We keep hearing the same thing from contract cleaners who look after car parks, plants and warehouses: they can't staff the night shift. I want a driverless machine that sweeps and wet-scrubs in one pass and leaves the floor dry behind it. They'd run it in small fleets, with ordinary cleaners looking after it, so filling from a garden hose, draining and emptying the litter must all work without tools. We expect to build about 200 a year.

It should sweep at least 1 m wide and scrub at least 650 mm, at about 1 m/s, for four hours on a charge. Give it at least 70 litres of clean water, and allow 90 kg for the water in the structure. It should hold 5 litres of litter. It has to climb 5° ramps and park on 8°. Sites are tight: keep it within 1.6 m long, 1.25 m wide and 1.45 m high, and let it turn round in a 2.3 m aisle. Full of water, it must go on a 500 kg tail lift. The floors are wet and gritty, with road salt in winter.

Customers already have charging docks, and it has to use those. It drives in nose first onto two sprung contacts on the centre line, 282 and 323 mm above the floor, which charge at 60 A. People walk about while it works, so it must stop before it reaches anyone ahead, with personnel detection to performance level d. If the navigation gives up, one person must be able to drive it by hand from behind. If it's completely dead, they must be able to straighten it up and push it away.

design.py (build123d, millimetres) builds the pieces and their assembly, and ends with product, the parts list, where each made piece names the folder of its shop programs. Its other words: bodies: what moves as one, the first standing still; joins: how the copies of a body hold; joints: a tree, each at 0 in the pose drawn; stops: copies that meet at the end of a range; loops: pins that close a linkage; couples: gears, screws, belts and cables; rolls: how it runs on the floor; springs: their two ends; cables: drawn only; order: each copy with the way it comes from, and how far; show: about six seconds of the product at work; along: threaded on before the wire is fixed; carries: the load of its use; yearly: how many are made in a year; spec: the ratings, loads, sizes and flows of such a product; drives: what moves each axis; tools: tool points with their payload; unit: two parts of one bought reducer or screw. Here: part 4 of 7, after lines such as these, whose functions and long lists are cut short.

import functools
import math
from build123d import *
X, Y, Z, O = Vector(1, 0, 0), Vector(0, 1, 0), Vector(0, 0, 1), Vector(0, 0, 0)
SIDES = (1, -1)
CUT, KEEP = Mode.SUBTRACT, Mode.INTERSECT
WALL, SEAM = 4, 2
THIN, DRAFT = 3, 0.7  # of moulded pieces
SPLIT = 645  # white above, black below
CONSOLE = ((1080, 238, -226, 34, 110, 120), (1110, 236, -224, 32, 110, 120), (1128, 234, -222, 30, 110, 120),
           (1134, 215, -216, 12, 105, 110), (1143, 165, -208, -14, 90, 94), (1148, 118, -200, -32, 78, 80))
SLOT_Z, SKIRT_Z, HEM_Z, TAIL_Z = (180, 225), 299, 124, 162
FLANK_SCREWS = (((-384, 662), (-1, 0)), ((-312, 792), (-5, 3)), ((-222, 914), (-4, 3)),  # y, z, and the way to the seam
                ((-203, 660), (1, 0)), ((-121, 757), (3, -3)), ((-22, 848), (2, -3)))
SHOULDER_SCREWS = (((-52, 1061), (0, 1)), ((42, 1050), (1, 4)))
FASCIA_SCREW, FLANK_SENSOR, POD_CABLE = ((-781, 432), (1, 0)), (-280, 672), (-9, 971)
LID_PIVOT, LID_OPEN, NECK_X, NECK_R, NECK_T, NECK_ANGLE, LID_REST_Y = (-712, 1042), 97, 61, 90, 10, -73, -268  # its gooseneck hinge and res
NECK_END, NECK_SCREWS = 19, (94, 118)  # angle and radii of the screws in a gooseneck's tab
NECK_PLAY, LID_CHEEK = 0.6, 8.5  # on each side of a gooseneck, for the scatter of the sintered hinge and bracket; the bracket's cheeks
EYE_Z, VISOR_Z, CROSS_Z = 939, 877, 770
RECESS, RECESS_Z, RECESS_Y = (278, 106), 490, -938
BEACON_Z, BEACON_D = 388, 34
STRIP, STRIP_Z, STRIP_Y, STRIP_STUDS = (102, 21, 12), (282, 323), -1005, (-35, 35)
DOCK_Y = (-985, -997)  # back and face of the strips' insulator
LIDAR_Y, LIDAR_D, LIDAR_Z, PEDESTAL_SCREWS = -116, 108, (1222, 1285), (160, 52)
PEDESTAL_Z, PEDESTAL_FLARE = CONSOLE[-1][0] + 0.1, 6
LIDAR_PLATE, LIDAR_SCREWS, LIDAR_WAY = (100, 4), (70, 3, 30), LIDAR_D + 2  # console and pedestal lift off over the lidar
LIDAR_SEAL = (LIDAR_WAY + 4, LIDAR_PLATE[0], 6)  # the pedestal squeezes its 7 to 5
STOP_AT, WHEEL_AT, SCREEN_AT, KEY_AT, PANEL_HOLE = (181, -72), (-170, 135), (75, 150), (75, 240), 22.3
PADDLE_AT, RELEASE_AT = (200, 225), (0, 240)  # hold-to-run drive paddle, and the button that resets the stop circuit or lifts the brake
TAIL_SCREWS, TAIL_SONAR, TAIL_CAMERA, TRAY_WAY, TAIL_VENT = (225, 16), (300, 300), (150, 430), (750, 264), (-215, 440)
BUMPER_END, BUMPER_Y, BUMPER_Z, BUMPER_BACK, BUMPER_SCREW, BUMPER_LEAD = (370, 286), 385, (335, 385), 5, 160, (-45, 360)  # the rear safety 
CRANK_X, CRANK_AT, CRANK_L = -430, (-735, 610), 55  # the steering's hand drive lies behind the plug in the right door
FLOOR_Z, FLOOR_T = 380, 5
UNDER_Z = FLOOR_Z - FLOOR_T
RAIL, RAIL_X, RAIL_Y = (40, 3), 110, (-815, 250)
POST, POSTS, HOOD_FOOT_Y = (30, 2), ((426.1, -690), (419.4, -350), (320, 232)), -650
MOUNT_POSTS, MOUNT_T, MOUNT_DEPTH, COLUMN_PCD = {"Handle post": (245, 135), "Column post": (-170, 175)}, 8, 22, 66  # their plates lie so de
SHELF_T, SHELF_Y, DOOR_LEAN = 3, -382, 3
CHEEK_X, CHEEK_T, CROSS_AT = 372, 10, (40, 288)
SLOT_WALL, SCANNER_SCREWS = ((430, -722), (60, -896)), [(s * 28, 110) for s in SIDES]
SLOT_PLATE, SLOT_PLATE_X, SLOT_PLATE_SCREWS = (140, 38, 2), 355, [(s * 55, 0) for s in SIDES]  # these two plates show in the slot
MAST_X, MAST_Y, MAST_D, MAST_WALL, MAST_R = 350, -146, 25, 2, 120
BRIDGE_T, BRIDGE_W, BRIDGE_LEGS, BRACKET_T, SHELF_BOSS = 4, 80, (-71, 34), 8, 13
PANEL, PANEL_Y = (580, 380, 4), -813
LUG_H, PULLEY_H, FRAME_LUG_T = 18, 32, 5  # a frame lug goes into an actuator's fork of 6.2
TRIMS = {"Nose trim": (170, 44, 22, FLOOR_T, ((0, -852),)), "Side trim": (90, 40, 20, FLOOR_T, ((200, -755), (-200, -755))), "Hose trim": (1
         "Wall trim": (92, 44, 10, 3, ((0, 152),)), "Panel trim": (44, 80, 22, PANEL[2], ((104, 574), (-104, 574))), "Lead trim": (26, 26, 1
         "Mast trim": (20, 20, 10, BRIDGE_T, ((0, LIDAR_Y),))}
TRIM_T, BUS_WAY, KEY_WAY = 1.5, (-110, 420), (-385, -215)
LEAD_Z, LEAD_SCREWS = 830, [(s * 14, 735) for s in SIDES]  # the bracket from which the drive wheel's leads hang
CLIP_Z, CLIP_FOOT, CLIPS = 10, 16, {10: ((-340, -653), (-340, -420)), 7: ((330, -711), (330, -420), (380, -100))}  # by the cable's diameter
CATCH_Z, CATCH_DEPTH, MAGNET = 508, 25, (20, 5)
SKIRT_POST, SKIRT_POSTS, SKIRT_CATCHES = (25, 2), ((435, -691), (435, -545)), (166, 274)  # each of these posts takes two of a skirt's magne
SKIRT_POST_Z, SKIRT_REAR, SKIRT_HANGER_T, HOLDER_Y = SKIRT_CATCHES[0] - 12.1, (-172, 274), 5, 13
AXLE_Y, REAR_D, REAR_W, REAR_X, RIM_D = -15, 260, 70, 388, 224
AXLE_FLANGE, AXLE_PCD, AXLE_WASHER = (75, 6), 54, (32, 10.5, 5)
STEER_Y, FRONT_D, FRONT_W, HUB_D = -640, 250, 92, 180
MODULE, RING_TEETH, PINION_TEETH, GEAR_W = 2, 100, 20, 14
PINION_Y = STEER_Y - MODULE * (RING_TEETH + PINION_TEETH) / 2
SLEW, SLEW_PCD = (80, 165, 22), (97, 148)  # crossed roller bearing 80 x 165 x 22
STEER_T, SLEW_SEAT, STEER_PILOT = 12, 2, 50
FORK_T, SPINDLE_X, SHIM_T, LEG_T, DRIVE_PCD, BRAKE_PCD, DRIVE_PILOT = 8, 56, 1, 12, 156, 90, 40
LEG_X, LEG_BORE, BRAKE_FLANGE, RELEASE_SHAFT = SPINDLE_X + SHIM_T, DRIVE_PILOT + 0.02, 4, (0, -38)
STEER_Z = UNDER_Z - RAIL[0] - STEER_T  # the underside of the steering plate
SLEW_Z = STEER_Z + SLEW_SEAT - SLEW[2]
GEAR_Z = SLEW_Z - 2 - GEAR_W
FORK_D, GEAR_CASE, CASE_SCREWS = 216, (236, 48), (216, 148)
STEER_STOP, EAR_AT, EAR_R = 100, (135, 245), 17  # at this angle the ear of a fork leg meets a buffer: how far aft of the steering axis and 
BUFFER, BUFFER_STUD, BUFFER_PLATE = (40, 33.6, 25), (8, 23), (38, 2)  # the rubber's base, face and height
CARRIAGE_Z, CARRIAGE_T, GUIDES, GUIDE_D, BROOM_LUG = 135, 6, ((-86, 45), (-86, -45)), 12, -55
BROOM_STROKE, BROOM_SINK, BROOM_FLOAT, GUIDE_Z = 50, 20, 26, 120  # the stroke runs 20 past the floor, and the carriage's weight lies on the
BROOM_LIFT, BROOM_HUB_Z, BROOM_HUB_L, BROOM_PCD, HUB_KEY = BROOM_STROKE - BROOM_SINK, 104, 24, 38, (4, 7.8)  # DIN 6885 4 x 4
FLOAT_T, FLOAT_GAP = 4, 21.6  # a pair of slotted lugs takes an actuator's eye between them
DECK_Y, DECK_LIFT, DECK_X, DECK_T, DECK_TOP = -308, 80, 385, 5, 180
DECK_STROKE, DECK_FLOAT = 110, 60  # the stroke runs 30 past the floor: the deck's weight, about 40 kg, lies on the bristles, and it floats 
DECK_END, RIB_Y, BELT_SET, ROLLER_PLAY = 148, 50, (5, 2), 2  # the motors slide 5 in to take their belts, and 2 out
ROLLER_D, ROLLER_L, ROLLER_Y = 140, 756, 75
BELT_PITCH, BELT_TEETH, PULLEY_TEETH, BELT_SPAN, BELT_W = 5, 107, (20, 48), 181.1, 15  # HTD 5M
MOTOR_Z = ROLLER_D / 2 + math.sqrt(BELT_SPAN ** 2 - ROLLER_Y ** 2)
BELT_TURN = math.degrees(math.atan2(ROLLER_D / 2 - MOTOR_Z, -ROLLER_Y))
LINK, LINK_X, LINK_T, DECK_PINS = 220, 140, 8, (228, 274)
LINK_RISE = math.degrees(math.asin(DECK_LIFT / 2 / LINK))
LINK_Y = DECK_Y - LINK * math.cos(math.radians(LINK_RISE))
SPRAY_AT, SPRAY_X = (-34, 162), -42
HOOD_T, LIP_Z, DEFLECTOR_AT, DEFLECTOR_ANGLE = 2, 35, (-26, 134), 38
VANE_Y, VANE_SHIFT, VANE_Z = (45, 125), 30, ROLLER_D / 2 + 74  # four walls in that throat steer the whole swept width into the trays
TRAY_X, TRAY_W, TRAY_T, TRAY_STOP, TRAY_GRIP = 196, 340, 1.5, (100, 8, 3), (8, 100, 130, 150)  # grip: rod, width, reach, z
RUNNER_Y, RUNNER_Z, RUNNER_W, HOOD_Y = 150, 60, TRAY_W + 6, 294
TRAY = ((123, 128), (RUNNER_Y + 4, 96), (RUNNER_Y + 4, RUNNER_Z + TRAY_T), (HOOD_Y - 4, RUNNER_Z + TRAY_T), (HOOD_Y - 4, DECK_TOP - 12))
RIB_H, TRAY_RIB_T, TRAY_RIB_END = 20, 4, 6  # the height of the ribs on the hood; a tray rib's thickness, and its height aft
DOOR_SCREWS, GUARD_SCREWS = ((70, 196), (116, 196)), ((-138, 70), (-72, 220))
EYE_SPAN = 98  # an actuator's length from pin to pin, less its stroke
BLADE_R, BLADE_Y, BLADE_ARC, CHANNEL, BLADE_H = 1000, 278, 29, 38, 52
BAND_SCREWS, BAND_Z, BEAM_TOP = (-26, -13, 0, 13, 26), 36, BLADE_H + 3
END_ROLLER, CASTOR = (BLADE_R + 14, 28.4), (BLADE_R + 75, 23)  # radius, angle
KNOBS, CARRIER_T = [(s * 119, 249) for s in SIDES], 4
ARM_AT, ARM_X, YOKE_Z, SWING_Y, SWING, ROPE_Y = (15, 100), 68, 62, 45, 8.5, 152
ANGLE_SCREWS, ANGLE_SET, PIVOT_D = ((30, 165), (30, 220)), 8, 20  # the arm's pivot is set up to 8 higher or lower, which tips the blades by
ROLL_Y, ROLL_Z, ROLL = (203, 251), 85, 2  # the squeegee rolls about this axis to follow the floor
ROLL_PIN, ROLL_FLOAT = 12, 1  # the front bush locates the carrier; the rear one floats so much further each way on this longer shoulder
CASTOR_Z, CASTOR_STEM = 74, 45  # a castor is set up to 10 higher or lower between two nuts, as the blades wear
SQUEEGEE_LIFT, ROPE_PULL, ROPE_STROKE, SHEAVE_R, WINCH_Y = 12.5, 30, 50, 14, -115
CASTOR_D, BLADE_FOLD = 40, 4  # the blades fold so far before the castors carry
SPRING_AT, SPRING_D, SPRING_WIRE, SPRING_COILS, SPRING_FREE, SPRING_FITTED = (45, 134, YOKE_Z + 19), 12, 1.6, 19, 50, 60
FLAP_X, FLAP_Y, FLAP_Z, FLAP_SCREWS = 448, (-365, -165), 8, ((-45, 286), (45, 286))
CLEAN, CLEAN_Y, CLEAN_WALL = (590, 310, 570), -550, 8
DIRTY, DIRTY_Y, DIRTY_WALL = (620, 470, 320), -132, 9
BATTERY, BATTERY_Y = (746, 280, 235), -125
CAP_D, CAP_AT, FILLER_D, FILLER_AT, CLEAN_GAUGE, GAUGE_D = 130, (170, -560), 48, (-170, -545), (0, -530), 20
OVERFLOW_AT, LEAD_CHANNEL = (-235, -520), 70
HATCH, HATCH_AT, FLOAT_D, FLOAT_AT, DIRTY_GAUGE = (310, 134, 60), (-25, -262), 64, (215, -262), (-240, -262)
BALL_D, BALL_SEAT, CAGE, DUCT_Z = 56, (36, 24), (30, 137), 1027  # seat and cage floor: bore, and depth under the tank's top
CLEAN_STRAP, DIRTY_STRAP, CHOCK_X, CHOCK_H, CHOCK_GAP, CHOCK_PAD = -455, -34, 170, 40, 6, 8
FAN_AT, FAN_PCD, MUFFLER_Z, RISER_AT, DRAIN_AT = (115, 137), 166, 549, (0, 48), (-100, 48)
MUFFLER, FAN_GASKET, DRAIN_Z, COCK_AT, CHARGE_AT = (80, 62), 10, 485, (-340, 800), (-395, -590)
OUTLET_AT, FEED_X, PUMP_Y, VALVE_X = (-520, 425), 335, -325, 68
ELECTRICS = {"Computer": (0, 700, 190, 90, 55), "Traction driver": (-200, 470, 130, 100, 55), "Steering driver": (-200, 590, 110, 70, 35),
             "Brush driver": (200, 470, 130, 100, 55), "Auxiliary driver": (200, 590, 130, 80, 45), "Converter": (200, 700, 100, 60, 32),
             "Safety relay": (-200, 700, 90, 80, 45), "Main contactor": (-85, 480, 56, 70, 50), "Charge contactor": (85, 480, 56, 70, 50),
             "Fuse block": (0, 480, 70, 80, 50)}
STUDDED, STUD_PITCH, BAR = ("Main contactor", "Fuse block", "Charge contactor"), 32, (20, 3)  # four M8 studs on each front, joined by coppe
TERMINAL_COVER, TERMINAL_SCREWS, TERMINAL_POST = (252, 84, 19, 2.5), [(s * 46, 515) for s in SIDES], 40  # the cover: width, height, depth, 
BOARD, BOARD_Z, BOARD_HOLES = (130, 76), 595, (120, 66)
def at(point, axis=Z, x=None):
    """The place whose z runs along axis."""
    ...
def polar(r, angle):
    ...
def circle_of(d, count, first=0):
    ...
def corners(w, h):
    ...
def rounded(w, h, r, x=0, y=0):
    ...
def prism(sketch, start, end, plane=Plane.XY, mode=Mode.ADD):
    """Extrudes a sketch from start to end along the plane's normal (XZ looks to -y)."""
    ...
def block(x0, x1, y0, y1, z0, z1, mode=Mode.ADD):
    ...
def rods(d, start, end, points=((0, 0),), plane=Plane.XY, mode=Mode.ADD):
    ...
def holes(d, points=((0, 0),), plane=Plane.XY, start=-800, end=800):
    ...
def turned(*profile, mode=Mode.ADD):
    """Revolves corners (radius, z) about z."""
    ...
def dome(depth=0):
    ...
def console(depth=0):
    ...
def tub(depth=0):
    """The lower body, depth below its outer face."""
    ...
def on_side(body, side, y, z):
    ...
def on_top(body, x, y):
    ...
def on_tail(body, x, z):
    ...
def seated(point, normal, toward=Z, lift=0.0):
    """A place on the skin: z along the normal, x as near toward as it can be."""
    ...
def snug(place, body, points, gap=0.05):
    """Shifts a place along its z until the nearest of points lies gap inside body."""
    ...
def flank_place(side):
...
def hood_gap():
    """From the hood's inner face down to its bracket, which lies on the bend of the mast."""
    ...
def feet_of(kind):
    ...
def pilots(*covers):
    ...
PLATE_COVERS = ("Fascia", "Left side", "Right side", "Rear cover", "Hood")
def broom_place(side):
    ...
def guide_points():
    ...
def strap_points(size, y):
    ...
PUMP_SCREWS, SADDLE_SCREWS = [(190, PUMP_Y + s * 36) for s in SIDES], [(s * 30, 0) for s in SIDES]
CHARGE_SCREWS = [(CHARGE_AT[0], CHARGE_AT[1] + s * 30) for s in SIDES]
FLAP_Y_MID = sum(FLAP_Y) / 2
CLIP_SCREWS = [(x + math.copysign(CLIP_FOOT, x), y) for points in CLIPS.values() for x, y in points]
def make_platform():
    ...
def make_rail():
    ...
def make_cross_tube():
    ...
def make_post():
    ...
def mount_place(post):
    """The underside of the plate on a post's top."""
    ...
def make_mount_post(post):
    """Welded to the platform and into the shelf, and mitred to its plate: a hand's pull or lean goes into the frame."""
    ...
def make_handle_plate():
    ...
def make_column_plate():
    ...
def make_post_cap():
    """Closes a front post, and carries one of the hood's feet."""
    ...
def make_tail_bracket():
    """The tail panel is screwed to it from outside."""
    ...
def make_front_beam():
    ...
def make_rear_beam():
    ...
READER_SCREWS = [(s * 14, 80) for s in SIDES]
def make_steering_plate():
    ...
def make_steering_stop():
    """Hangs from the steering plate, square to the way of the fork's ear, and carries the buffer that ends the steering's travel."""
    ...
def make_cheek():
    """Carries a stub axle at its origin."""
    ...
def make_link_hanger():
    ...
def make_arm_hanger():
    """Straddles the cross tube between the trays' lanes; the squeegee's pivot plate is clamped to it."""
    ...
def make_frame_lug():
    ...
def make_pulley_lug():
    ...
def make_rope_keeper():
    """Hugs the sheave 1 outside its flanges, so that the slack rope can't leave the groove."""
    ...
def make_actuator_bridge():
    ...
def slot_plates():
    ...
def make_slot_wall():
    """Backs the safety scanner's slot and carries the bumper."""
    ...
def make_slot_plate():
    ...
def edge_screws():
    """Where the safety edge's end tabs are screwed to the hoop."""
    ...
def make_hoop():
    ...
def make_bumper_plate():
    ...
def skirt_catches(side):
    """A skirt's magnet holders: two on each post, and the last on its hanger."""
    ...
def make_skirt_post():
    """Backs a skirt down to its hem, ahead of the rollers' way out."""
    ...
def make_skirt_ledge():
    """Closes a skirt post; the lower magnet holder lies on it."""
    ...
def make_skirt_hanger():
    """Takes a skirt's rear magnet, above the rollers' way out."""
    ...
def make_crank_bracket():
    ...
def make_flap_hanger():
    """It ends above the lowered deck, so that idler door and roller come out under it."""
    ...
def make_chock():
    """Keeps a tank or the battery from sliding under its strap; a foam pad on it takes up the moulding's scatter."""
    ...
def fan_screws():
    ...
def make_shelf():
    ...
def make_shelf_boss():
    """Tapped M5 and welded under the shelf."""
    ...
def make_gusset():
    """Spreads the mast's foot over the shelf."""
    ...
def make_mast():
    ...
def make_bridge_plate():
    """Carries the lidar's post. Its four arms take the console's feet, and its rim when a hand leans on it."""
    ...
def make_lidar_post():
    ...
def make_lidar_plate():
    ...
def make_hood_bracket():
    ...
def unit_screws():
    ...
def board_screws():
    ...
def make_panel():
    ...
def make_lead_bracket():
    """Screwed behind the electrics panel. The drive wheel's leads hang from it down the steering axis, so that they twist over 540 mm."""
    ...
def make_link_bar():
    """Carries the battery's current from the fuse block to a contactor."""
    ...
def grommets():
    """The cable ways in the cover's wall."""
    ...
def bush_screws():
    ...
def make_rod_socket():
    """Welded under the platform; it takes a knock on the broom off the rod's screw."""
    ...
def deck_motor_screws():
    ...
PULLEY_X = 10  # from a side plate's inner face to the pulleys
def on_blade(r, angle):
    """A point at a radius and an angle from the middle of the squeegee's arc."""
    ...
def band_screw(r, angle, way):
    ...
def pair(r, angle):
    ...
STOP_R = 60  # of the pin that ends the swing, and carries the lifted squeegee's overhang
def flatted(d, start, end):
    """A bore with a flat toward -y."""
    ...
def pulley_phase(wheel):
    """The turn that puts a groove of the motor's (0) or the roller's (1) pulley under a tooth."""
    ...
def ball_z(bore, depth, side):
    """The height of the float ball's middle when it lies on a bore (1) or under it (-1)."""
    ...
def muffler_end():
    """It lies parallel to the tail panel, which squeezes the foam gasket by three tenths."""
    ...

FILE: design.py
def make_contact_block():
    with BuildPart() as contacts:
        rods(29, -12, 0)
        block(-15, 15, -12, 12, -42, -12)
        holes(22, start=-11.5)
    return contacts.part


def make_screen():
    with BuildPart() as screen:
        prism(rounded(190, 120, 10), 0, 16)
        prism(rounded(160, 92, 2), 15, 16, mode=CUT)
        rods(22, -14, 0)
    return screen.part


def make_wheel_encoder():
    """Two ball bearings carry its shaft. Its flange is screwed under the column plate, and its neck passes through the cover, whose face lies at z = 0.."""
    seat = -MOUNT_DEPTH - MOUNT_T
    with BuildPart() as encoder:
        turned((0, seat - 32), (26, seat - 32), (26, seat - 6), (40, seat - 6), (40, seat), (11.9, seat), (11.9, -MOUNT_DEPTH), (11, 1 - MOUNT_DEPTH), (11, 12), (8.53, 12),
               (8.53, seat - 14), (10.5, seat - 14), (10.5, seat - 22), (0, seat - 22))
        holes(6.6, circle_of(COLUMN_PCD, 3))
    return encoder.part


def make_wheel_shaft():
    seat = -MOUNT_DEPTH - MOUNT_T
    with BuildPart() as shaft:
        rods(20.9, seat - 21.95, seat - 14.05)
        rods(16.98, seat - 15, 36)
        block(-9, 9, -9, -7.5, 16, 36, CUT)  # its flat
    return shaft.part


def make_hand_wheel():
    with BuildPart() as wheel:
        Torus(102, 11)
        rods(44, -14, 8)
        for k in range(3):
            prism(Rot(0, 0, 120 * k) * rounded(100, 20, 4, 52), -4, 4)
        flatted(17.04, -15, 6)
        holes(5, [(0, -8)], Plane.XZ, 0, 30)
        holes(8, [(102, 0)], start=-4)
        holes(30, [(102, 0)], start=9)
    return wheel.part


def make_spinner():
    with BuildPart() as knob:
        rods(8, -11, 0)
        rods(14, 0, 8)
        with Locations((0, 0, 21)):
            Sphere(17)
    return knob.part


def make_magnet():
    with BuildPart() as magnet:
        rods(MAGNET[0], 0, MAGNET[1])
    return magnet.part

# ---------------------------------------------------------------- where the copies stand

def on_x(x, y=0, z=0):
    """Sets up a flat piece that is drawn as (y, z), with its thickness toward +x."""
    return at((x, y, z), X, Y)


def plates(x, t, y=0, z=0):
    """The same, from x outward on both sides."""
    return [on_x(x, y, z), on_x(-x - t, y, z)]


def spread(place, points, z=0, flip=False):
    return [place * Pos(x, y, z) * Rot(180 * flip, 0, 0) for x, y in points]


def lug_at(pin, up, high=LUG_H, t=6):
    """A lug whose hole lies at a pin's place, and which stands toward up."""
    axis = Plane(pin).x_dir
    return at(pin.position - up * high - axis * t / 2, axis, up.cross(axis))


def along_pin(pin, offset):
    return pin * Rot(0, 90, 0) * Pos(0, 0, offset)


HERE, FLIP, OVER = Location(), Rot(180, 0, 0), Rot(0, 180, 0)
STEER, PINION = Pos(0, STEER_Y), Pos(0, PINION_Y, STEER_Z + STEER_T)
LOCKS, BUFFER_X = [STEER * Rot(0, 0, -s * STEER_STOP) for s in SIDES], LEG_X + LEG_T + BUFFER[2]  # the fork at either stop
BUFFERS = [lock * at((s * BUFFER_X, *EAR_AT), X * s) for lock, s in zip(LOCKS, SIDES)]
WHEEL = on_x(0, STEER_Y, FRONT_D / 2)
COVER, MOTOR = WHEEL * Pos(0, 0, LEG_X + LEG_T), WHEEL * OVER * Pos(0, 0, LEG_X + LEG_T)
BRAKE = COVER * Pos(0, 0, BRAKE_FLANGE)
RELEASE = BRAKE * Pos(RELEASE_SHAFT)
REAR = [at((s * REAR_X, AXLE_Y, REAR_D / 2), X * s) for s in SIDES]
AXLES = [p * Pos(0, 0, CHEEK_X + CHEEK_T - REAR_X) for p in REAR]
BROOMS = [broom_place(s) for s in SIDES]
CARRIAGE_TOP = CARRIAGE_Z + CARRIAGE_T
BROOM_PIN_Z = UNDER_Z - LUG_H - EYE_SPAN - BROOM_STROKE - BROOM_LIFT
DECK = Pos(0, DECK_Y, DECK_LIFT)
DECK_SIDES = [DECK * Rot(0, 0, 90 - 90 * s) * on_x(DECK_X) for s in SIDES]
DECK_MOTORS = [side * Pos(0, MOTOR_Z) for side in DECK_SIDES]
MOTOR_PULLEYS = [p * Rot(0, 0, BELT_TURN + pulley_phase(0)) for p in DECK_MOTORS]
DRIVE_ENDS = [side * Pos(-ROLLER_Y, ROLLER_D / 2) for side in DECK_SIDES]
ROLLER_PULLEYS = [p * Rot(0, 0, BELT_TURN + pulley_phase(1)) for p in DRIVE_ENDS]
IDLER_ENDS = [side * Pos(ROLLER_Y, ROLLER_D / 2, DECK_T) for side in DECK_SIDES[::-1]]
IDLER_PLUGS = [p * Pos(0, 0, -2 * DECK_X - DECK_T) for p in ROLLER_PULLEYS]
HOUSINGS = [p * OVER for p in DRIVE_ENDS + IDLER_ENDS]
LINKS = [at((s * (LINK_X + LINK_T + 1.2), LINK_Y, z + DECK_LIFT / 2), X * s, Vector(0, *polar(1, LINK_RISE))) for z in DECK_PINS for s in SIDES]
ARM_PINS = [at((s * (ARM_X + 1.2), *ARM_AT), X * s) for s in SIDES]
BUSHES = [*(link * Pos(x, 0) for link in LINKS for x in (0, LINK)), *ARM_PINS]
SWING_PINS = [Pos(0, y, YOKE_Z + 5) for y in (SWING_Y, SWING_Y + STOP_R)]  # pivot, stop
ROLL_PINS = [at((0, y + s * 1.2, ROLL_Z), Y * s) for y, s in zip(ROLL_Y, SIDES[::-1])]
ROLL_BUSHES = [ROLL_PINS[0], ROLL_PINS[1] * Pos(0, 0, ROLL_FLOAT)]
ANGLE_SEATS = [on_x(LINK_T, *p) for p in ANGLE_SCREWS]
CRANK = at((CRANK_X, *CRANK_AT), -X)
SPRINGS = [at((s * SPRING_AT[0], *SPRING_AT[1:]), Y) for s in SIDES]
BLADE_ENDS = [at((*on_blade(BLADE_R + CHANNEL / 2, s * BLADE_ARC), 0), way, Z.cross(way)) for s in SIDES for way in [Vector(*polar(s, -s * BLADE_ARC))]]
SHEAVE = at((0, ROPE_Y - SHEAVE_R, UNDER_Z - PULLEY_H))
BROOM_PINS = [[b * at((BROOM_LUG, 0, z), -Z, Y) for b in BROOMS] for z in (UNDER_Z - LUG_H, BROOM_PIN_Z)]  # case, rod
DECK_PIN_Z = DECK_TOP + DECK_LIFT + LUG_H + DECK_FLOAT
DECK_EYES = [at((0, DECK_Y, z), -Z, -X) for z in (DECK_PIN_Z + EYE_SPAN + DECK_STROKE, DECK_PIN_Z)]
WINCH_EYES = [at((0, y, UNDER_Z - LUG_H), Y, -X) for y in (WINCH_Y, WINCH_Y + EYE_SPAN + ROPE_STROKE + ROPE_PULL)]
ACTUATOR_PINS, FLOAT_PINS = [*BROOM_PINS[0], DECK_EYES[0], WINCH_EYES[0]], [*BROOM_PINS[1], DECK_EYES[1]]
ROPE_EYE = Pos(0, ROPE_Y, YOKE_Z + 9 + LUG_H)
GEAR_PINION = Pos(0, PINION_Y, GEAR_Z + 1.5) * Rot(0, 0, 180 / PINION_TEETH)
CATCHES = [at((s * (x + POST[0] / 2 + CATCH_DEPTH + 0.5), y, CATCH_Z), X * s, Y * s) for s in SIDES for x, y in POSTS[:2]]
CLEAN_AT, DIRTY_AT = Pos(0, CLEAN_Y, FLOOR_Z), Pos(0, DIRTY_Y, SPLIT)
PANEL_FACE = at((0, PANEL_Y, 0), -Y, X)
PUMP = Pos(190, PUMP_Y, OUTLET_AT[1])
FAN = Pos(*FAN_AT, SPLIT - SHELF_T - SHELF_BOSS)
DOCK_STUDS = [at((x, DOCK_Y[0], z), Y) for z in STRIP_Z for x in STRIP_STUDS[::-1]]
SLEEVE_L = DOCK_Y[0] - STRIP_Y - STRIP[2]
LIDAR = Pos(0, LIDAR_Y, LIDAR_Z[0])
FLAPS = [Pos(0, FLAP_Y_MID) * Rot(0, 0, 90 - 90 * s) * on_x(FLAP_X) for s in SIDES]
TRAYS = [DECK * Pos(s * TRAY_X, 0) for s in SIDES]
VANES = [DECK * at((s * x, VANE_Y[0], VANE_Z), way.cross(Z), way) for x, shift in ((0.8, VANE_SHIFT), (DECK_X - 0.8, -VANE_SHIFT)) for s in SIDES
         for way in [Vector(s * shift, VANE_Y[1] - VANE_Y[0]).normalized()]]
FLOAT = Pos(*FLOAT_AT, SPLIT + DIRTY[2])
CHOCKS = [at((s * CHOCK_X, y + t * (size[1] / 2 + CHOCK_GAP), z), Y * t, -X * t)
          for size, y, z in ((CLEAN, CLEAN_Y, FLOOR_Z), (BATTERY, BATTERY_Y, FLOOR_Z), (DIRTY, DIRTY_Y, SPLIT)) for s in SIDES for t in SIDES]
LID_PINS = [at((s * (NECK_X - NECK_PLAY), *LID_PIVOT), -X * s) for s in SIDES]
# From the robot's right to its left, each upper stud (plus) before its lower one; the outer pairs take the leads
POWER_STUDS = [PANEL_FACE * Pos(x + s * STUD_PITCH / 2, z + t * STUD_PITCH / 2, d) for x, z, _, _, d in map(ELECTRICS.get, STUDDED) for s in SIDES[::-1] for t in SIDES]
LUG_TURNS = ((0, 0, 90), (1, 0, -90), (0, 1, 180), (1, 1, 180), (10, 0, 90), (11, 0, -90))  # stud, layer, and the way of the barrel

@functools.cache
def places():
    """The places of each piece's copies; where there are two, the robot's left comes first."""
    stop, screen = at(*on_top(console(), *STOP_AT), None), seated(*on_top(dome(), *SCREEN_AT), X)
    behind = lambda place, body, d: snug(place * Pos(0, 0, -12), body(WALL), [(*p, 0) for p in circle_of(d, 8)], 0.02)
    column, (key, paddle, release) = column_place(), (seated(*on_top(dome(), *point), X) for point in (KEY_AT, PADDLE_AT, RELEASE_AT))
    elbow, camera = seated(*on_tail(tub(), DRAIN_AT[0], DRAIN_Z), -Z - X), seated(*on_tail(tub(), *TAIL_CAMERA), X)
    cock = clip_place() * Pos(0, 0, 28) * Rot(90, 0, 0)
    lug = lambda place, body: snug(place * Pos(0, 0, -12), body(WALL), [(x, y, -x * x / 2 / LUG_CROWNS[body]) for x in (-7, 0, 14, 27) for y in (-7, 7)], 0.08)
    flank = [p for s in SIDES for p in flank_screws(s, FLANK_SCREWS)]
    shoulder = [p for s in SIDES for p in flank_screws(s, SHOULDER_SCREWS)]
    fascia = [flank_screws(s, [FASCIA_SCREW], tub)[0] for s in SIDES]
    skirt_holders = [p for s in SIDES for p in skirt_catches(s)]
    roll_lug = lambda pin, out, foot: lug_at(at((pin * Pos(0, 0, out)).position, Z, Y), Z, ROLL_Z - foot, LINK_T)
    foot_screw = lambda t, *covers: [p * Rot(90, 0, 0) * Pos(0, 0, t) for p in pilots(*covers)]
    plate_screws = [p * Rot(90, 0, 0) * Pos(0, 0, FLOOR_T if p.position.Z < 500 else SHELF_T) for p in pilots(*PLATE_COVERS)]
    return {
        "Platform": [Pos(0, 0, UNDER_Z)],
        "Rail": [at((s * RAIL_X, RAIL_Y[0], UNDER_Z - RAIL[0] / 2), Y, -X) for s in SIDES],
        "Steering plate": [STEER * Pos(0, 0, STEER_Z)],
        "Steering stop": [lock * p for lock, p in zip(LOCKS, plates(BUFFER_X, STEER_T))],
        "Link hanger": plates(LINK_X, LINK_T, LINK_Y),
        "Cheek": plates(CHEEK_X, CHEEK_T, AXLE_Y, REAR_D / 2),
        "Cross tube": [on_x(-CHEEK_X, *CROSS_AT)],
        "Arm hanger": [on_x(-CHEEK_T)],
        "Frame lug": [lug_at(pin, -Z, t=FRAME_LUG_T) for pin in ACTUATOR_PINS[:4]],
        "Pulley lug": [lug_at(Pos(-9, 0, 0) * SHEAVE, -Z, PULLEY_H, LINK_T)],
        "Rope keeper": [on_x(*SHEAVE.position)],
        "Actuator bridge": [Pos(0, DECK_Y, FLOOR_Z)],
        "Slot wall": [Pos(0, 0, SLOT_Z[0])],
        "Bumper plate": [Pos(0, 0, SLOT_Z[0] - 4)],
        "Bumper hoop": [HERE],
        "Skirt hanger": [skirt_catches(s)[-1] * Pos(0, 0, -CATCH_DEPTH - 0.5 - SKIRT_HANGER_T) for s in SIDES],
        "Skirt post": [Pos(s * x, y, SKIRT_POST_Z) for s in SIDES for x, y in SKIRT_POSTS],
        "Skirt ledge": [Pos(s * x, y, SKIRT_POST_Z - 3) * Rot(0, 0, 90 - 90 * s) for s in SIDES for x, y in SKIRT_POSTS],
        "Flap hanger": [p * Pos(0, 0, -4) for p in FLAPS],
        "Rod socket": spread(HERE, guide_points(), UNDER_Z, True),
        "Post": [Pos(s * x, y, FLOOR_Z) for x, y in POSTS for s in SIDES],
        "Post cap": [Pos(*POSTS[0], SPLIT - SHELF_T), Pos(-POSTS[0][0], POSTS[0][1], SPLIT) * OVER],
        "Crank bracket": [on_x(CRANK_X, *CRANK_AT)],
        "Handle post": [Pos(*MOUNT_POSTS["Handle post"], FLOOR_Z)],
        "Column post": [Pos(*MOUNT_POSTS["Column post"], FLOOR_Z)],
        "Handle plate": [mount_place("Handle post")],
        "Column plate": [mount_place("Column post")],
        "Tail bracket": [snug(p * Pos(0, 0, -12), tub(WALL), [(x, y, 0) for x, y in corners(24, 24)], 0.1) for p in tail_screws() + bumper_screws()],
        "Front beam": [on_x(POST[0] / 2 - POSTS[1][0], POSTS[1][1], SPLIT - SHELF_T - POST[0] / 2)],
        "Rear beam": [on_x(POST[0] / 2 - POSTS[2][0], POSTS[2][1], SPLIT - SHELF_T - POST[0] / 2)],
        "Shelf": [Pos(0, 0, SPLIT - SHELF_T)],
        "Shelf boss": spread(HERE, fan_screws() + strap_points(DIRTY, DIRTY_STRAP), SPLIT - SHELF_T, True),
        "Mast": [Pos(0, MAST_Y, SPLIT)],
        "Gusset": plates(MAST_X + MAST_D / 2, 4, MAST_Y, SPLIT),
        "Bridge plate": [Pos(0, 0, CONSOLE[0][0] - BRIDGE_T)],
        "Lidar post": [Pos(0, LIDAR_Y, CONSOLE[0][0])],
        "Lidar plate": [LIDAR * Pos(0, 0, -LIDAR_PLATE[1])],
        "Hood bracket": [hood_screw(s) * Pos(0, 0, -WALL - 0.1 - BRACKET_T - hood_gap()) for s in SIDES],
        "Chock": CHOCKS,
        "Electrics panel": [Pos(0, PANEL_Y)],
        "Lead bracket": [STEER * Pos(0, 0, LEAD_Z)],
        "Slot plate": slot_plates(),
        "Link bar": [Pos((POWER_STUDS[k + 2].position - POWER_STUDS[k].position) / 2) * POWER_STUDS[k] for k in (2, 3, 6, 7)],
        "Hood": [HERE],
        "Lid": [HERE],
        "Rear cover": [HERE],
        "Left flank": [flank_place(1)],
        "Right flank": [flank_place(-1)],
        "Console": [HERE],
        "Fascia": [HERE],
        "Left side": [HERE],
        "Right side": [HERE],
        "Left door": [HERE],
        "Right door": [HERE],
        "Left skirt": [HERE],
        "Right skirt": [HERE],
        "Tail panel": [HERE],
        "Teardrop": [HERE],
        "Left pod": [POD_PLACE],
        "Right pod": [POD_PLACE],
        "Pedestal": [Pos(0, LIDAR_Y, PEDESTAL_Z)],
        "Bezel": [HERE],
        "Notch cup": [HERE],
        "Terminal cover": [PANEL_FACE],
        "Dock block": [HERE],
        "Dock strip": [at((0, STRIP_Y + STRIP[2] / 2, z), X, Z) for z in STRIP_Z],
        "Foot": [p for _, p in feet_of("Foot")],
        "Hanging foot": [p for _, p in feet_of("Hanging foot")],
        "Leaning foot": [p for _, p in feet_of("Leaning foot")],
        "Console foot": [p for _, p in feet_of("Console foot")],
        "Seam lug": [lug(p, dome) for p in flank[:3] + flank[6:9]],
        "Door lug": [lug(p, tub) for p in fascia],
        "Left seam strip": [HERE],
        "Right seam strip": [HERE],
        "Left shoulder strip": [HERE],
        "Right shoulder strip": [HERE],
        "Lid hinge": [HERE],
        "Gooseneck": [neck_plane(1, x, NECK_ANGLE).location for x in (NECK_X, -NECK_X - NECK_T)],
        "Lid bracket": [HERE],
        "Left lid rest": [HERE],
        "Right lid rest": [HERE],
        "Magnet holder": CATCHES,
        "Skirt holder": skirt_holders,
        "Hood boss": [hood_screw(s) * Pos(0, 0, -WALL - 0.1 - hood_gap()) for s in SIDES],
        "Grab handle": [handle_place()],
        "Flap": FLAPS,
        "Flap strip": [p * Pos(0, 0, 4) for p in FLAPS],
        "Ring gear": [STEER * Pos(0, 0, GEAR_Z)],
        "Pinion": [GEAR_PINION],
        "Gear case": [STEER * Pos(0, 0, STEER_Z) * OVER],
        "Encoder sleeve": [STEER * Pos(0, 0, GEAR_Z)],
        "Fork plate": [STEER * Pos(0, 0, GEAR_Z - FORK_T)],
        "Fork leg": plates(LEG_X, LEG_T, STEER_Y, FRONT_D / 2),
        "Shim": plates(SPINDLE_X, SHIM_T, STEER_Y, FRONT_D / 2),
        "Brake flange": [COVER],
        "Brake cover": [COVER],
        "Stub axle": AXLES,
        "Rear wheel": REAR,
        "Hub cap": [p * Pos(0, 0, 40) for p in REAR],
        "Carriage": [b * Pos(0, 0, CARRIAGE_Z) for b in BROOMS],
        "Broom lug": [lug_at(pin * Pos(s * (FLOAT_GAP + FLOAT_T) / 2, 0), Z, BROOM_PIN_Z - CARRIAGE_TOP, FLOAT_T) for pin in BROOM_PINS[1] for s in SIDES],
        "Broom hub": [b * Pos(0, 0, BROOM_HUB_Z) for b in BROOMS],
        "Guide rod": spread(HERE, guide_points(), GUIDE_Z),
        "Deck hood": [DECK],
        "Deflector": [DECK * at((0, *DEFLECTOR_AT), (0, *polar(1, 90 + DEFLECTOR_ANGLE)), X)],
        "Deck rib": [DECK * at((0, y, DECK_TOP), -Y, X) for y in (-RIB_Y, RIB_Y + LINK_T)],
        "Tray rib": [tray * p for tray in TRAYS for p in plates(RUNNER_W / 2 - TRAY_RIB_T, TRAY_RIB_T, 0, DECK_TOP)],
        "Deck lug": [DECK * p for p in plates(FLOAT_GAP / 2, FLOAT_T, 0, DECK_TOP)],
        "Deck side": DECK_SIDES,
        "Idler door": [p * Pos(0, 0, DECK_T) for p in DECK_SIDES[::-1]],
        "Tower": [DECK * p for p in plates(LINK_X, LINK_T)],
        "Lug": [lug_at(ROPE_EYE, Z)],
        "Link": LINKS,
        "Spray bar": [DECK * on_x(-DECK_X, *SPRAY_AT)],
        "Spray inlet": [DECK * Pos(SPRAY_X, SPRAY_AT[0], SPRAY_AT[1] + 4)],
        "Tray": TRAYS,
        "Tray end": [tray * p for tray in TRAYS for p in plates(TRAY_W / 2 - TRAY_T, TRAY_T)],
        "Tray grip": [tray * at((0, TRAY[-1][0], TRAY_GRIP[3]), Y, X) for tray in TRAYS],
        "Tray runner": TRAYS,
        "Tray stop": [tray * at((0, y, RUNNER_Z + TRAY_T), -Y, X) for tray in TRAYS for y in (RUNNER_Y + TRAY_STOP[2], HOOD_Y)],
        "Litter wall": VANES,
        "Boss": [*(p for side in DECK_SIDES[::-1] for p in spread(side, DOOR_SCREWS, 0, True)), *spread(HERE, KNOBS, BLADE_H, True)],
        "Bearing housing": HOUSINGS,
        "Drive plug": [p * OVER for p in ROLLER_PULLEYS],
        "Idler plug": IDLER_PLUGS,
        "Belt guard": [p * Pos(0, 0, DECK_T) for p in DECK_SIDES],
        "Pivot plate": [on_x(0)],
        "Pivot bar": [on_x(0, *ARM_AT)],
        "Lift arm": [HERE],
        "Yoke": [Pos(0, 0, YOKE_Z)],
        "Yoke lug": [roll_lug(p, -1.2 - LINK_T / 2, YOKE_Z + 4) for p in ROLL_PINS],
        "Carrier": [Pos(0, 0, BEAM_TOP)],
        "Carrier lug": [roll_lug(p, LINK_T / 2, BEAM_TOP + CARRIER_T) for p in ROLL_BUSHES],
        "Spring eye": [on_x(s * SPRING_AT[0], SPRING_AT[1] + y, YOKE_Z + z) for y, z in ((-7, 9), (SPRING_FITTED + 7, 4)) for s in SIDES],
        "Spring": SPRINGS,
        "Squeegee beam": [Pos(0, 0, BLADE_H)],
        "Castor bracket": [Pos(*p) * Rot(0, 0, 90 - s * CASTOR[1]) for p, s in zip(pair(*CASTOR), SIDES)],
        "Front wall": [HERE],
        "Rear wall": [HERE],
        "End wall": [p * Pos(0, 0, -4) for p in BLADE_ENDS],
        "Front blade": [HERE],
        "Rear blade": [HERE],
        "End blade": BLADE_ENDS,
        "Front band": [HERE],
        "Rear band": [HERE],
        "Suction port": [Pos(*on_blade(BLADE_R + CHANNEL / 2, 0), BEAM_TOP)],
        "Roller post": spread(HERE, pair(*END_ROLLER), BEAM_TOP),
        "End roller": spread(HERE, pair(*END_ROLLER), BEAM_TOP + 9.1),
        "Clean tank": [CLEAN_AT],
        "Recovery tank": [DIRTY_AT],
        "Vehicle board": [PANEL_FACE * Pos(0, BOARD_Z, 10)],
        "Slew outer ring": [STEER * Pos(0, 0, SLEW_Z)],
        "Slew inner ring": [STEER * Pos(0, 0, SLEW_Z)],
        "Angle ring": [STEER * Pos(0, 0, GEAR_Z + 52)],
        "Angle reader": [STEER * Pos(0, 0, STEER_Z + STEER_T)],
        "Steering motor": [PINION],
        "Steering shaft": [PINION * Rot(0, 0, 180 / PINION_TEETH)],
        "Steering buffer": BUFFERS,
        "Buffer stud": BUFFERS,
        "Crank socket": [CRANK],
        "Door plug": [door_plug()],
        "Traction motor": [MOTOR],
        "Traction rotor": [WHEEL],
        "Reducer spindle": [WHEEL, WHEEL * OVER],
        "Reducer hub": [WHEEL],
        "Reducer sun": [WHEEL],
        "Front tyre": [WHEEL * Pos(0, 0, -FRONT_W / 2)],
        "Brake": [BRAKE],
        "Brake disc": [BRAKE],
        "Brake release": [RELEASE],
        "Release switch": [BRAKE],
        "Release lever": [RELEASE * Pos(0, 0, 75)],
        "Motor encoder": [BRAKE * Pos(0, 0, 43)],
        "Motor encoder hub": [BRAKE * Pos(0, 0, 43)],
        "Rear tyre": REAR,
        "Wheel bearing inner": [p * Pos(0, 0, z) for p in REAR for z in (10, 25)],
        "Wheel bearing outer": [p * Pos(0, 0, z) for p in REAR for z in (10, 25)],
        "Broom motor": [Pos(b.position + Z * CARRIAGE_TOP) for b in BROOMS],
        "Broom shaft": [b * Pos(0, 0, CARRIAGE_TOP) for b in BROOMS],
        "Broom": BROOMS,
        "Linear bush": [p for b in BROOMS for p in spread(b, GUIDES, CARRIAGE_TOP)],
        "Broom actuator": BROOM_PINS[0],
        "Broom actuator rod": BROOM_PINS[1],
        "Deck actuator": DECK_EYES[:1],
        "Deck actuator rod": DECK_EYES[1:],
        "Squeegee actuator": WINCH_EYES[:1],
        "Squeegee actuator rod": WINCH_EYES[1:],
        "Saddle": [Pos(0, 0, UNDER_Z)],
        "Sheave": [along_pin(SHEAVE, 0)],
        "Roller motor": [p * OVER * Rot(0, 0, 90 * s) for p, s in zip(DECK_MOTORS, SIDES)],
        "Roller motor shaft": [p * OVER for p in MOTOR_PULLEYS],
        "Motor pulley": MOTOR_PULLEYS,
        "Roller pulley": ROLLER_PULLEYS,
        "Belt": [p * Pos(0, 0, PULLEY_X + 2.5 + BELT_W / 2) * Rot(0, 0, BELT_TURN) for p in DECK_MOTORS],
        "Roller brush": [p * Pos(0, 0, -DECK_X) for p in ROLLER_PULLEYS],
        "Roller bearing inner": [p * Pos(0, 0, z) for p in HOUSINGS for z in (11, 0)],
        "Roller bearing outer": [p * Pos(0, 0, z) for p in HOUSINGS for z in (11, 0)],
        "Cross pin": [p * at((0, -40, 38), Y) for p in (*(q * OVER for q in ROLLER_PULLEYS), *IDLER_PLUGS)],
        "Key": [p * OVER for p in ROLLER_PULLEYS],
        "Thrust ring": [p * Pos(0, 0, 4.02) for p in SWING_PINS],
        "Pivot bush": [*BUSHES, *SWING_PINS, *ROLL_BUSHES],
        "Castor": spread(HERE, pair(*CASTOR), BLADE_H),
        "Castor wheel": [on_x(x - 9, y, CASTOR_D / 2 + BLADE_FOLD) for x, y in pair(*CASTOR)],
        "Safety edge": [HERE],
        "Rear bumper": [HERE],
        "Filler cap": [Pos(*CAP_AT, FLOOR_Z + CLEAN[2])],
        "Hatch": [Pos(*HATCH_AT, SPLIT + DIRTY[2])],
        "Tank outlet": [at((CLEAN[0] / 2, *OUTLET_AT), -X, Y)],
        "Fill coupling": [Pos(*FILLER_AT, FLOOR_Z + CLEAN[2])],
        "Overflow": [Pos(*OVERFLOW_AT, FLOOR_Z)],
        "Riser": [Pos(*RISER_AT, SPLIT)],
        "Drain outlet": [Pos(*DRAIN_AT, SPLIT)],
        "Float pipe": [FLOAT],
        "Float ball": [FLOAT * Pos(0, 0, ball_z(*CAGE, 1))],
        "Fan pipe": [FAN],
        "Level sensor": [Pos(*CLEAN_GAUGE, FLOOR_Z + CLEAN[2]), Pos(*DIRTY_GAUGE, SPLIT + DIRTY[2])],
        "Grommet": [*(COVER * p for p in grommets()), PANEL_FACE * Pos(BUS_WAY), Pos(*KEY_WAY, SPLIT)],
        "Nose trim": spread(HERE, TRIMS["Nose trim"][4], UNDER_Z),
        "Side trim": spread(HERE, TRIMS["Side trim"][4], UNDER_Z),
        "Hose trim": spread(HERE, TRIMS["Hose trim"][4], UNDER_Z),
        "Wall trim": spread(at((0, SLOT_WALL[1][1] + 3, SLOT_Z[0]), -Y, X), TRIMS["Wall trim"][4]),
        "Panel trim": spread(PANEL_FACE, TRIMS["Panel trim"][4], -PANEL[2]),
        "Lead trim": [STEER * Pos(0, 0, LEAD_Z)],
        "Mast trim": [Pos(0, LIDAR_Y, CONSOLE[0][0] - BRIDGE_T)],
        "Battery lead clip": [Pos(*p, FLOOR_Z) * Rot(0, 0, 180) for p in CLIPS[10]],
        "Fan lead clip": spread(HERE, CLIPS[7], FLOOR_Z),
        "Suction fan": [FAN],
        "Fan gasket": [muffler_end()],
        "Pump": [PUMP],
        "Water valve": [Pos(VALVE_X, PUMP_Y, OUTLET_AT[1])],
        "Strainer": [PUMP * Pos(60, 0)],
        "Drain cock": [cock],
        "Drain plug": [cock],
        "Drain elbow": [elbow * Pos(0, 0, 0.05)],
        "Drain nut": [behind(elbow, tub, 58) * FLIP],
        "Hose clip": [clip_place()],
        "Clip nut": [behind(clip_place(), dome, 9) * FLIP],
        "Chock pad": CHOCKS,
        "Clean tank strap": [Pos(0, CLEAN_STRAP, FLOOR_Z)],
        "Recovery tank strap": [Pos(0, DIRTY_STRAP, SPLIT)],
        "Battery strap": [Pos(0, BATTERY_Y, FLOOR_Z)],
        "Battery": [Pos(0, BATTERY_Y, FLOOR_Z)],
        "Computer": [PANEL_FACE * Pos(ELECTRICS["Computer"][:2])],
        "Traction driver": [PANEL_FACE * Pos(ELECTRICS["Traction driver"][:2])],
        "Steering driver": [PANEL_FACE * Pos(ELECTRICS["Steering driver"][:2])],
        "Brush driver": [PANEL_FACE * Pos(ELECTRICS["Brush driver"][:2])],
        "Auxiliary driver": [PANEL_FACE * Pos(ELECTRICS["Auxiliary driver"][:2])],
        "Converter": [PANEL_FACE * Pos(ELECTRICS["Converter"][:2])],
        "Safety relay": [PANEL_FACE * Pos(ELECTRICS["Safety relay"][:2])],
        "Main contactor": [PANEL_FACE * Pos(ELECTRICS["Main contactor"][:2])],
        "Charge contactor": [PANEL_FACE * Pos(ELECTRICS["Charge contactor"][:2])],
        "Fuse block": [PANEL_FACE * Pos(ELECTRICS["Fuse block"][:2])],
        "Ring lug": [POWER_STUDS[k] * Pos(0, 0, layer * BAR[1]) * Rot(0, 0, turn) for k, layer, turn in LUG_TURNS],
        "Stud nut": [p * Pos(0, 0, BAR[1] * (1 + (k < 2))) for k, p in enumerate(POWER_STUDS)],
        "Charge socket": [Pos(*CHARGE_AT, FLOOR_Z)],
        "Lidar": [LIDAR],
        "Lidar cap": [Pos(0, LIDAR_Y, LIDAR_Z[1] - 19)],
        "Lidar seal": [LIDAR * Pos(0, 0, -LIDAR_SEAL[2])],
        "Scanner": [Pos(0, SLOT_WALL[1][1], SLOT_Z[0])],
        "Wide camera": [at((0, RECESS_Y + 3.1, RECESS_Z), -Y, X)],
        "Upper camera": [at((0, -846.1, EYE_Z), -Y, X)],
        "Floor camera": [visor().offset(-13.9).location],
        "Flank camera": [at((s * p.origin.X, p.origin.Y, p.origin.Z), p.z_dir, X) for p in [pod_window().offset(-23.9)] for s in SIDES],
        "Rear camera": [camera],
        "Nose sonar": [p * Pos(0, 0, 0.1) for p in sonars()[:2]],
        "Side sonar": [p * Pos(0, 0, 0.1) for p in sonars()[2:]],
        "Rear sonar": [p * Pos(0, 0, 0.1) for p in rear_sonars()],
        "Flank sensor": [at(*on_side(dome(), s, *FLANK_SENSOR)) * Pos(0, 0, 0.1) for s in SIDES],
        "Dock receiver": [at((0, -996, BEACON_Z), Y)],
        "Light strip": [HERE],
        "Stop button": [stop],
        "Stop contacts": [behind(stop, console, 29)],
        "Key switch": [key],
        "Key contacts": [behind(key, dome, 29)],
        "Drive paddle": [paddle],
        "Paddle contacts": [behind(paddle, dome, 29)],
        "Release button": [release],
        "Release contacts": [behind(release, dome, 29)],
        "Touch screen": [screen],
        "Wheel encoder": [column],
        "Wheel shaft": [column],
        "Hand wheel": [column * Pos(0, 0, 30)],
        "Spinner": [column * Pos(102, 0, 39)],
        "Wheel screw": [column * at((0, -19.5, 22), -Y)],
        "Panel nut": [behind(screen, dome, 31) * FLIP, behind(camera, tub, 31) * FLIP, CRANK * Pos(0, 0, -4) * FLIP],
        "Magnet": [p * Pos(0, HOLDER_Y, -CATCH_DEPTH - 0.5) for p in CATCHES + skirt_holders],
        "Standoff": spread(PANEL_FACE, board_screws()),
        "Terminal standoff": spread(PANEL_FACE, TERMINAL_SCREWS),
        "Board screw": spread(PANEL_FACE, board_screws(), 11.6),
        "Unit screw": spread(PANEL_FACE, unit_screws(), 2),
        "Terminal screw": spread(PANEL_FACE, TERMINAL_SCREWS, TERMINAL_POST + 2),
        "Scanner screw": spread(at((0, SLOT_WALL[1][1] - 4, SLOT_Z[0]), -Y, X), SCANNER_SCREWS),
        "Lidar screw": spread(LIDAR, circle_of(*LIDAR_SCREWS), -LIDAR_PLATE[1], True),
        "Pedestal screw": spread(HERE, pedestal_screws(), CONSOLE[-1][0] - WALL, True),
        "Foot screw": plate_screws,
        "Console screw": foot_screw(BRIDGE_T, "Console"),
        "Flank screw": flank + shoulder,
        "Fascia screw": fascia,
        "Hood screw": [hood_screw(s) * Pos(0, 0, 0.1) for s in SIDES],
        "Handle screw": spread(mount_place("Handle post"), handle_feet(), 0, True),
        "Column screw": spread(mount_place("Column post"), circle_of(COLUMN_PCD, 3), -6, True),
        "Tail screw": [p * Pos(0, 0, 0.05) for p in tail_screws()],
        "Bumper screw": [p * Pos(0, 0, BUMPER_BACK) for p in bumper_screws()],
        "Slot screw": [p for plate in slot_plates() for p in spread(plate, SLOT_PLATE_SCREWS, SLOT_PLATE[2])],
        "Bracket screw": [at((x, PANEL_Y + PANEL[2] + 3, z), Y) for x, z in LEAD_SCREWS],
        "Neck screw": [at(neck_plane(s, NECK_X + NECK_T, NECK_END).from_local_coords((r, 0)), X * s) for s in SIDES for r in NECK_SCREWS],
        "Lid pin": LID_PINS,
        "Lid nut": [p * Pos(0, 0, -NECK_T - 2 * NECK_PLAY - LID_CHEEK) * FLIP for p in LID_PINS],
        "Strip sleeve": [p * FLIP for p in DOCK_STUDS],
        "Strip washer": DOCK_STUDS,
        "Strip screw": [p * Pos(0, 0, 1.2) for p in DOCK_STUDS],
        "Edge screw": [p * Pos(0, 0, 2) for p in edge_screws()],
        "Flap screw": [p for flap in FLAPS for p in spread(flap, FLAP_SCREWS, 6)],
        "Outer ring screw": spread(STEER, circle_of(SLEW_PCD[1], 10, 18), SLEW_Z + 5.4, True),
        "Case screw": spread(STEER, corners(*CASE_SCREWS), STEER_Z - THIN, True),
        "Buffer nut": [p * Pos(0, 0, STEER_T) for p in BUFFERS],
        "Fork screw": spread(STEER, circle_of(SLEW_PCD[0], 10, 18), GEAR_Z - FORK_T, True),
        "Reader screw": spread(STEER, READER_SCREWS, STEER_Z + STEER_T + 14),
        "Steering motor screw": spread(PINION, corners(65, 65), 8),
        "Pinion screw": [GEAR_PINION * at((0, -15, GEAR_W + 8), -Y)],
        "Drive screw": spread(MOTOR, circle_of(DRIVE_PCD, 4, 45), 9),
        "Cover screw": spread(COVER, circle_of(DRIVE_PCD, 4, 45), THIN),
        "Brake screw": spread(BRAKE, circle_of(BRAKE_PCD, 3, 90), 43),
        "Encoder screw": spread(BRAKE, [(27, 0), (-27, 0)], 45),
        "Lever screw": [RELEASE * at((0, -9, 79.5), -Y)],
        "Axle washer": [p * Pos(0, 0, 40) for p in REAR],
        "Axle screw": [p * Pos(0, 0, 40 + AXLE_WASHER[2]) for p in REAR],
        "Flange screw": [p for axle in AXLES for p in spread(axle, circle_of(AXLE_PCD, 4, 45), AXLE_FLANGE[1])],
        "Rod screw": spread(HERE, guide_points(), FLOOR_Z),
        "Bush screw": [p for b in BROOMS for p in spread(b, bush_screws(), CARRIAGE_TOP + 6)],
        "Broom motor screw": [p for b in BROOMS for p in spread(b, circle_of(48, 4, 45), CARRIAGE_Z, True)],
        "Broom screw": [b * Pos(0, 0, BROOM_HUB_Z - 1.6) * FLIP for b in BROOMS],
        "Broom washer": [b * Pos(0, 0, BROOM_HUB_Z) * FLIP for b in BROOMS],
        "Hub screw": [p for b in BROOMS for p in spread(b, circle_of(BROOM_PCD, 3, 60), 88, True)],
        "Actuator pin": [along_pin(p, 9.9) for p in ACTUATOR_PINS],
        "Float pin": [along_pin(p, 15) for p in FLOAT_PINS],
        "Pin nut": [along_pin(p, -10.1) * FLIP for p in ACTUATOR_PINS] + [along_pin(p, -15) * FLIP for p in FLOAT_PINS],
        "Pivot screw": [*(p * Pos(0, 0, 8.8) for p in BUSHES), along_pin(SHEAVE, 5), *(p * Pos(0, 0, 9) for p in SWING_PINS), ROLL_PINS[0] * Pos(0, 0, 8.8)],
        "Roll screw": [ROLL_PINS[1] * Pos(0, 0, ROLL_PIN - 1.2)],
        "Angle washer": ANGLE_SEATS,
        "Angle screw": [p * Pos(0, 0, 2) for p in ANGLE_SEATS],
        "Saddle screw": spread(HERE, SADDLE_SCREWS, UNDER_Z - 1.5, True),
        "Housing screw": [p for end in DRIVE_ENDS + IDLER_ENDS for p in spread(end, circle_of(54, 3, 90), DECK_T)],
        "Roller motor screw": [p for side in DECK_SIDES for p in spread(side, deck_motor_screws(), DECK_T)],
        "Door screw": [p for side in DECK_SIDES[::-1] for p in spread(side, DOOR_SCREWS, 2 * DECK_T)],
        "Guard screw": [p for side in DECK_SIDES for p in spread(side, GUARD_SCREWS, DECK_T + THIN)],
        "Pulley screw": [p * at((0, -12, 34), -Y) for p in MOTOR_PULLEYS],
        "Plug washer": [*(p * Pos(0, 0, PULLEY_X + BELT_W + 5) for p in ROLLER_PULLEYS), *IDLER_ENDS],
        "Plug screw": [*(p * Pos(0, 0, PULLEY_X + BELT_W + 6.6) for p in ROLLER_PULLEYS), *(p * Pos(0, 0, 1.6) for p in IDLER_ENDS)],
        "Wing screw": [*spread(HERE, KNOBS, BEAM_TOP + CARRIER_T), *(Pos(*p, BEAM_TOP + 31.4) * Rot(0, 0, 45 * s) for p, s in zip(pair(*END_ROLLER), SIDES))],
        "Swing nut": [p * Pos(0, 0, -5) * FLIP for p in SWING_PINS],
        "Band screw": [band_screw(r, a, way) for r, way in ((BLADE_R - 4.52, -1), (BLADE_R + CHANNEL + 5.5, 1)) for a in BAND_SCREWS] + [p * Pos(0, BAND_Z, 5) for p in BLADE_ENDS],
        "End washer": [p * Pos(0, BAND_Z, 4) for p in BLADE_ENDS],
        "Castor nut": spread(HERE, pair(*CASTOR), CASTOR_Z, True),
        "Castor wing nut": spread(HERE, pair(*CASTOR), CASTOR_Z + 4),
        "Strap screw": spread(HERE, strap_points(CLEAN, CLEAN_STRAP) + strap_points(BATTERY, BATTERY_Y), FLOOR_Z + 1.5),
        "Shelf screw": spread(HERE, strap_points(DIRTY, DIRTY_STRAP), SPLIT + 1.5),
        "Fan screw": spread(FAN, circle_of(FAN_PCD, 3, 30), -4, True),
        "Clip screw": spread(HERE, CLIP_SCREWS, FLOOR_Z + 3),
        "Pump screw": spread(HERE, PUMP_SCREWS, FLOOR_Z + 3),
        "Socket screw": spread(HERE, CHARGE_SCREWS, FLOOR_Z + 3),
    }


def copies(name, part):
    return [place * part for place in places()[name]]


if __name__ == "__main__":
    assembly = Compound(children=[
        *copies("Platform", make_platform()),  # Platform
        *copies("Rail", make_rail()),  # Rail
        *copies("Steering plate", make_steering_plate()),  # Steering plate
        *copies("Steering stop", make_steering_stop()),  # Steering stop
        *copies("Link hanger", make_link_hanger()),  # Link hanger
        *copies("Cheek", make_cheek()),  # Cheek
        *copies("Cross tube", make_cross_tube()),  # Cross tube
        *copies("Arm hanger", make_arm_hanger()),  # Arm hanger
        *copies("Frame lug", make_frame_lug()),  # Frame lug
        *copies("Pulley lug", make_pulley_lug()),  # Pulley lug
        *copies("Rope keeper", make_rope_keeper()),  # Rope keeper
        *copies("Actuator bridge", make_actuator_bridge()),  # Actuator bridge
        *copies("Slot wall", make_slot_wall()),  # Slot wall
        *copies("Bumper plate", make_bumper_plate()),  # Bumper plate
        *copies("Bumper hoop", make_hoop()),  # Bumper hoop
        *copies("Skirt hanger", make_skirt_hanger()),  # Skirt hanger
        *copies("Skirt post", make_skirt_post()),  # Skirt post
        *copies("Skirt ledge", make_skirt_ledge()),  # Skirt ledge
        *copies("Flap hanger", make_flap_hanger()),  # Flap hanger
        *copies("Rod socket", make_rod_socket()),  # Rod socket
        *copies("Post", make_post()),  # Post
        *copies("Post cap", make_post_cap()),  # Post cap
        *copies("Crank bracket", make_crank_bracket()),  # Crank bracket
        *copies("Handle post", make_mount_post("Handle post")),  # Handle post
        *copies("Column post", make_mount_post("Column post")),  # Column post
        *copies("Handle plate", make_handle_plate()),  # Handle plate
        *copies("Column plate", make_column_plate()),  # Column plate
        *copies("Tail bracket", make_tail_bracket()),  # Tail bracket
        *copies("Front beam", make_front_beam()),  # Front beam
        *copies("Rear beam", make_rear_beam()),  # Rear beam
        *copies("Shelf", make_shelf()),  # Shelf
        *copies("Shelf boss", make_shelf_boss()),  # Shelf boss
        *copies("Mast", make_mast()),  # Mast
        *copies("Gusset", make_gusset()),  # Gusset
        *copies("Bridge plate", make_bridge_plate()),  # Bridge plate
        *copies("Lidar post", make_lidar_post()),  # Lidar post
        *copies("Lidar plate", make_lidar_plate()),  # Lidar plate
        *copies("Hood bracket", make_hood_bracket()),  # Hood bracket
        *copies("Chock", make_chock()),  # Chock
        *copies("Electrics panel", make_panel()),  # Electrics panel
        *copies("Lead bracket", make_lead_bracket()),  # Lead bracket
        *copies("Slot plate", make_slot_plate()),  # Slot plate
        *copies("Link bar", make_link_bar()),  # Link bar
        *copies("Hood", make_hood()),  # Hood
        *copies("Lid", make_lid()),  # Lid
        *copies("Rear cover", make_rear_cover()),  # Rear cover
        *copies("Left flank", make_left_flank()),  # Left flank
        *copies("Right flank", make_right_flank()),  # Right flank
        *copies("Console", make_console()),  # Console
        *copies("Fascia", make_fascia()),  # Fascia
        *copies("Left side", make_left_side()),  # Left side
        *copies("Right side", make_right_side()),  # Right side
        *copies("Left door", make_left_door()),  # Left door
        *copies("Right door", make_right_door()),  # Right door
        *copies("Left skirt", make_left_skirt()),  # Left skirt
        *copies("Right skirt", make_right_skirt()),  # Right skirt
        *copies("Tail panel", make_tail_panel()),  # Tail panel
        *copies("Teardrop", make_teardrop()),  # Teardrop
        *copies("Left pod", make_left_pod()),  # Left pod
        *copies("Right pod", make_right_pod()),  # Right pod
        *copies("Pedestal", make_pedestal()),  # Pedestal
        *copies("Bezel", make_bezel()),  # Bezel
        *copies("Notch cup", make_notch_cup()),  # Notch cup
        *copies("Terminal cover", make_terminal_cover()),  # Terminal cover
        *copies("Dock block", make_dock_block()),  # Dock block
        *copies("Dock strip", make_dock_strip()),  # Dock strip
        *copies("Foot", make_foot(FOOT_LEANS["Foot"])),  # Foot
        *copies("Hanging foot", make_foot(FOOT_LEANS["Hanging foot"])),  # Hanging foot
        *copies("Leaning foot", make_foot(FOOT_LEANS["Leaning foot"])),  # Leaning foot
        *copies("Console foot", make_console_foot()),  # Console foot
        *copies("Seam lug", make_lug(dome)),  # Seam lug
        *copies("Door lug", make_lug(tub)),  # Door lug
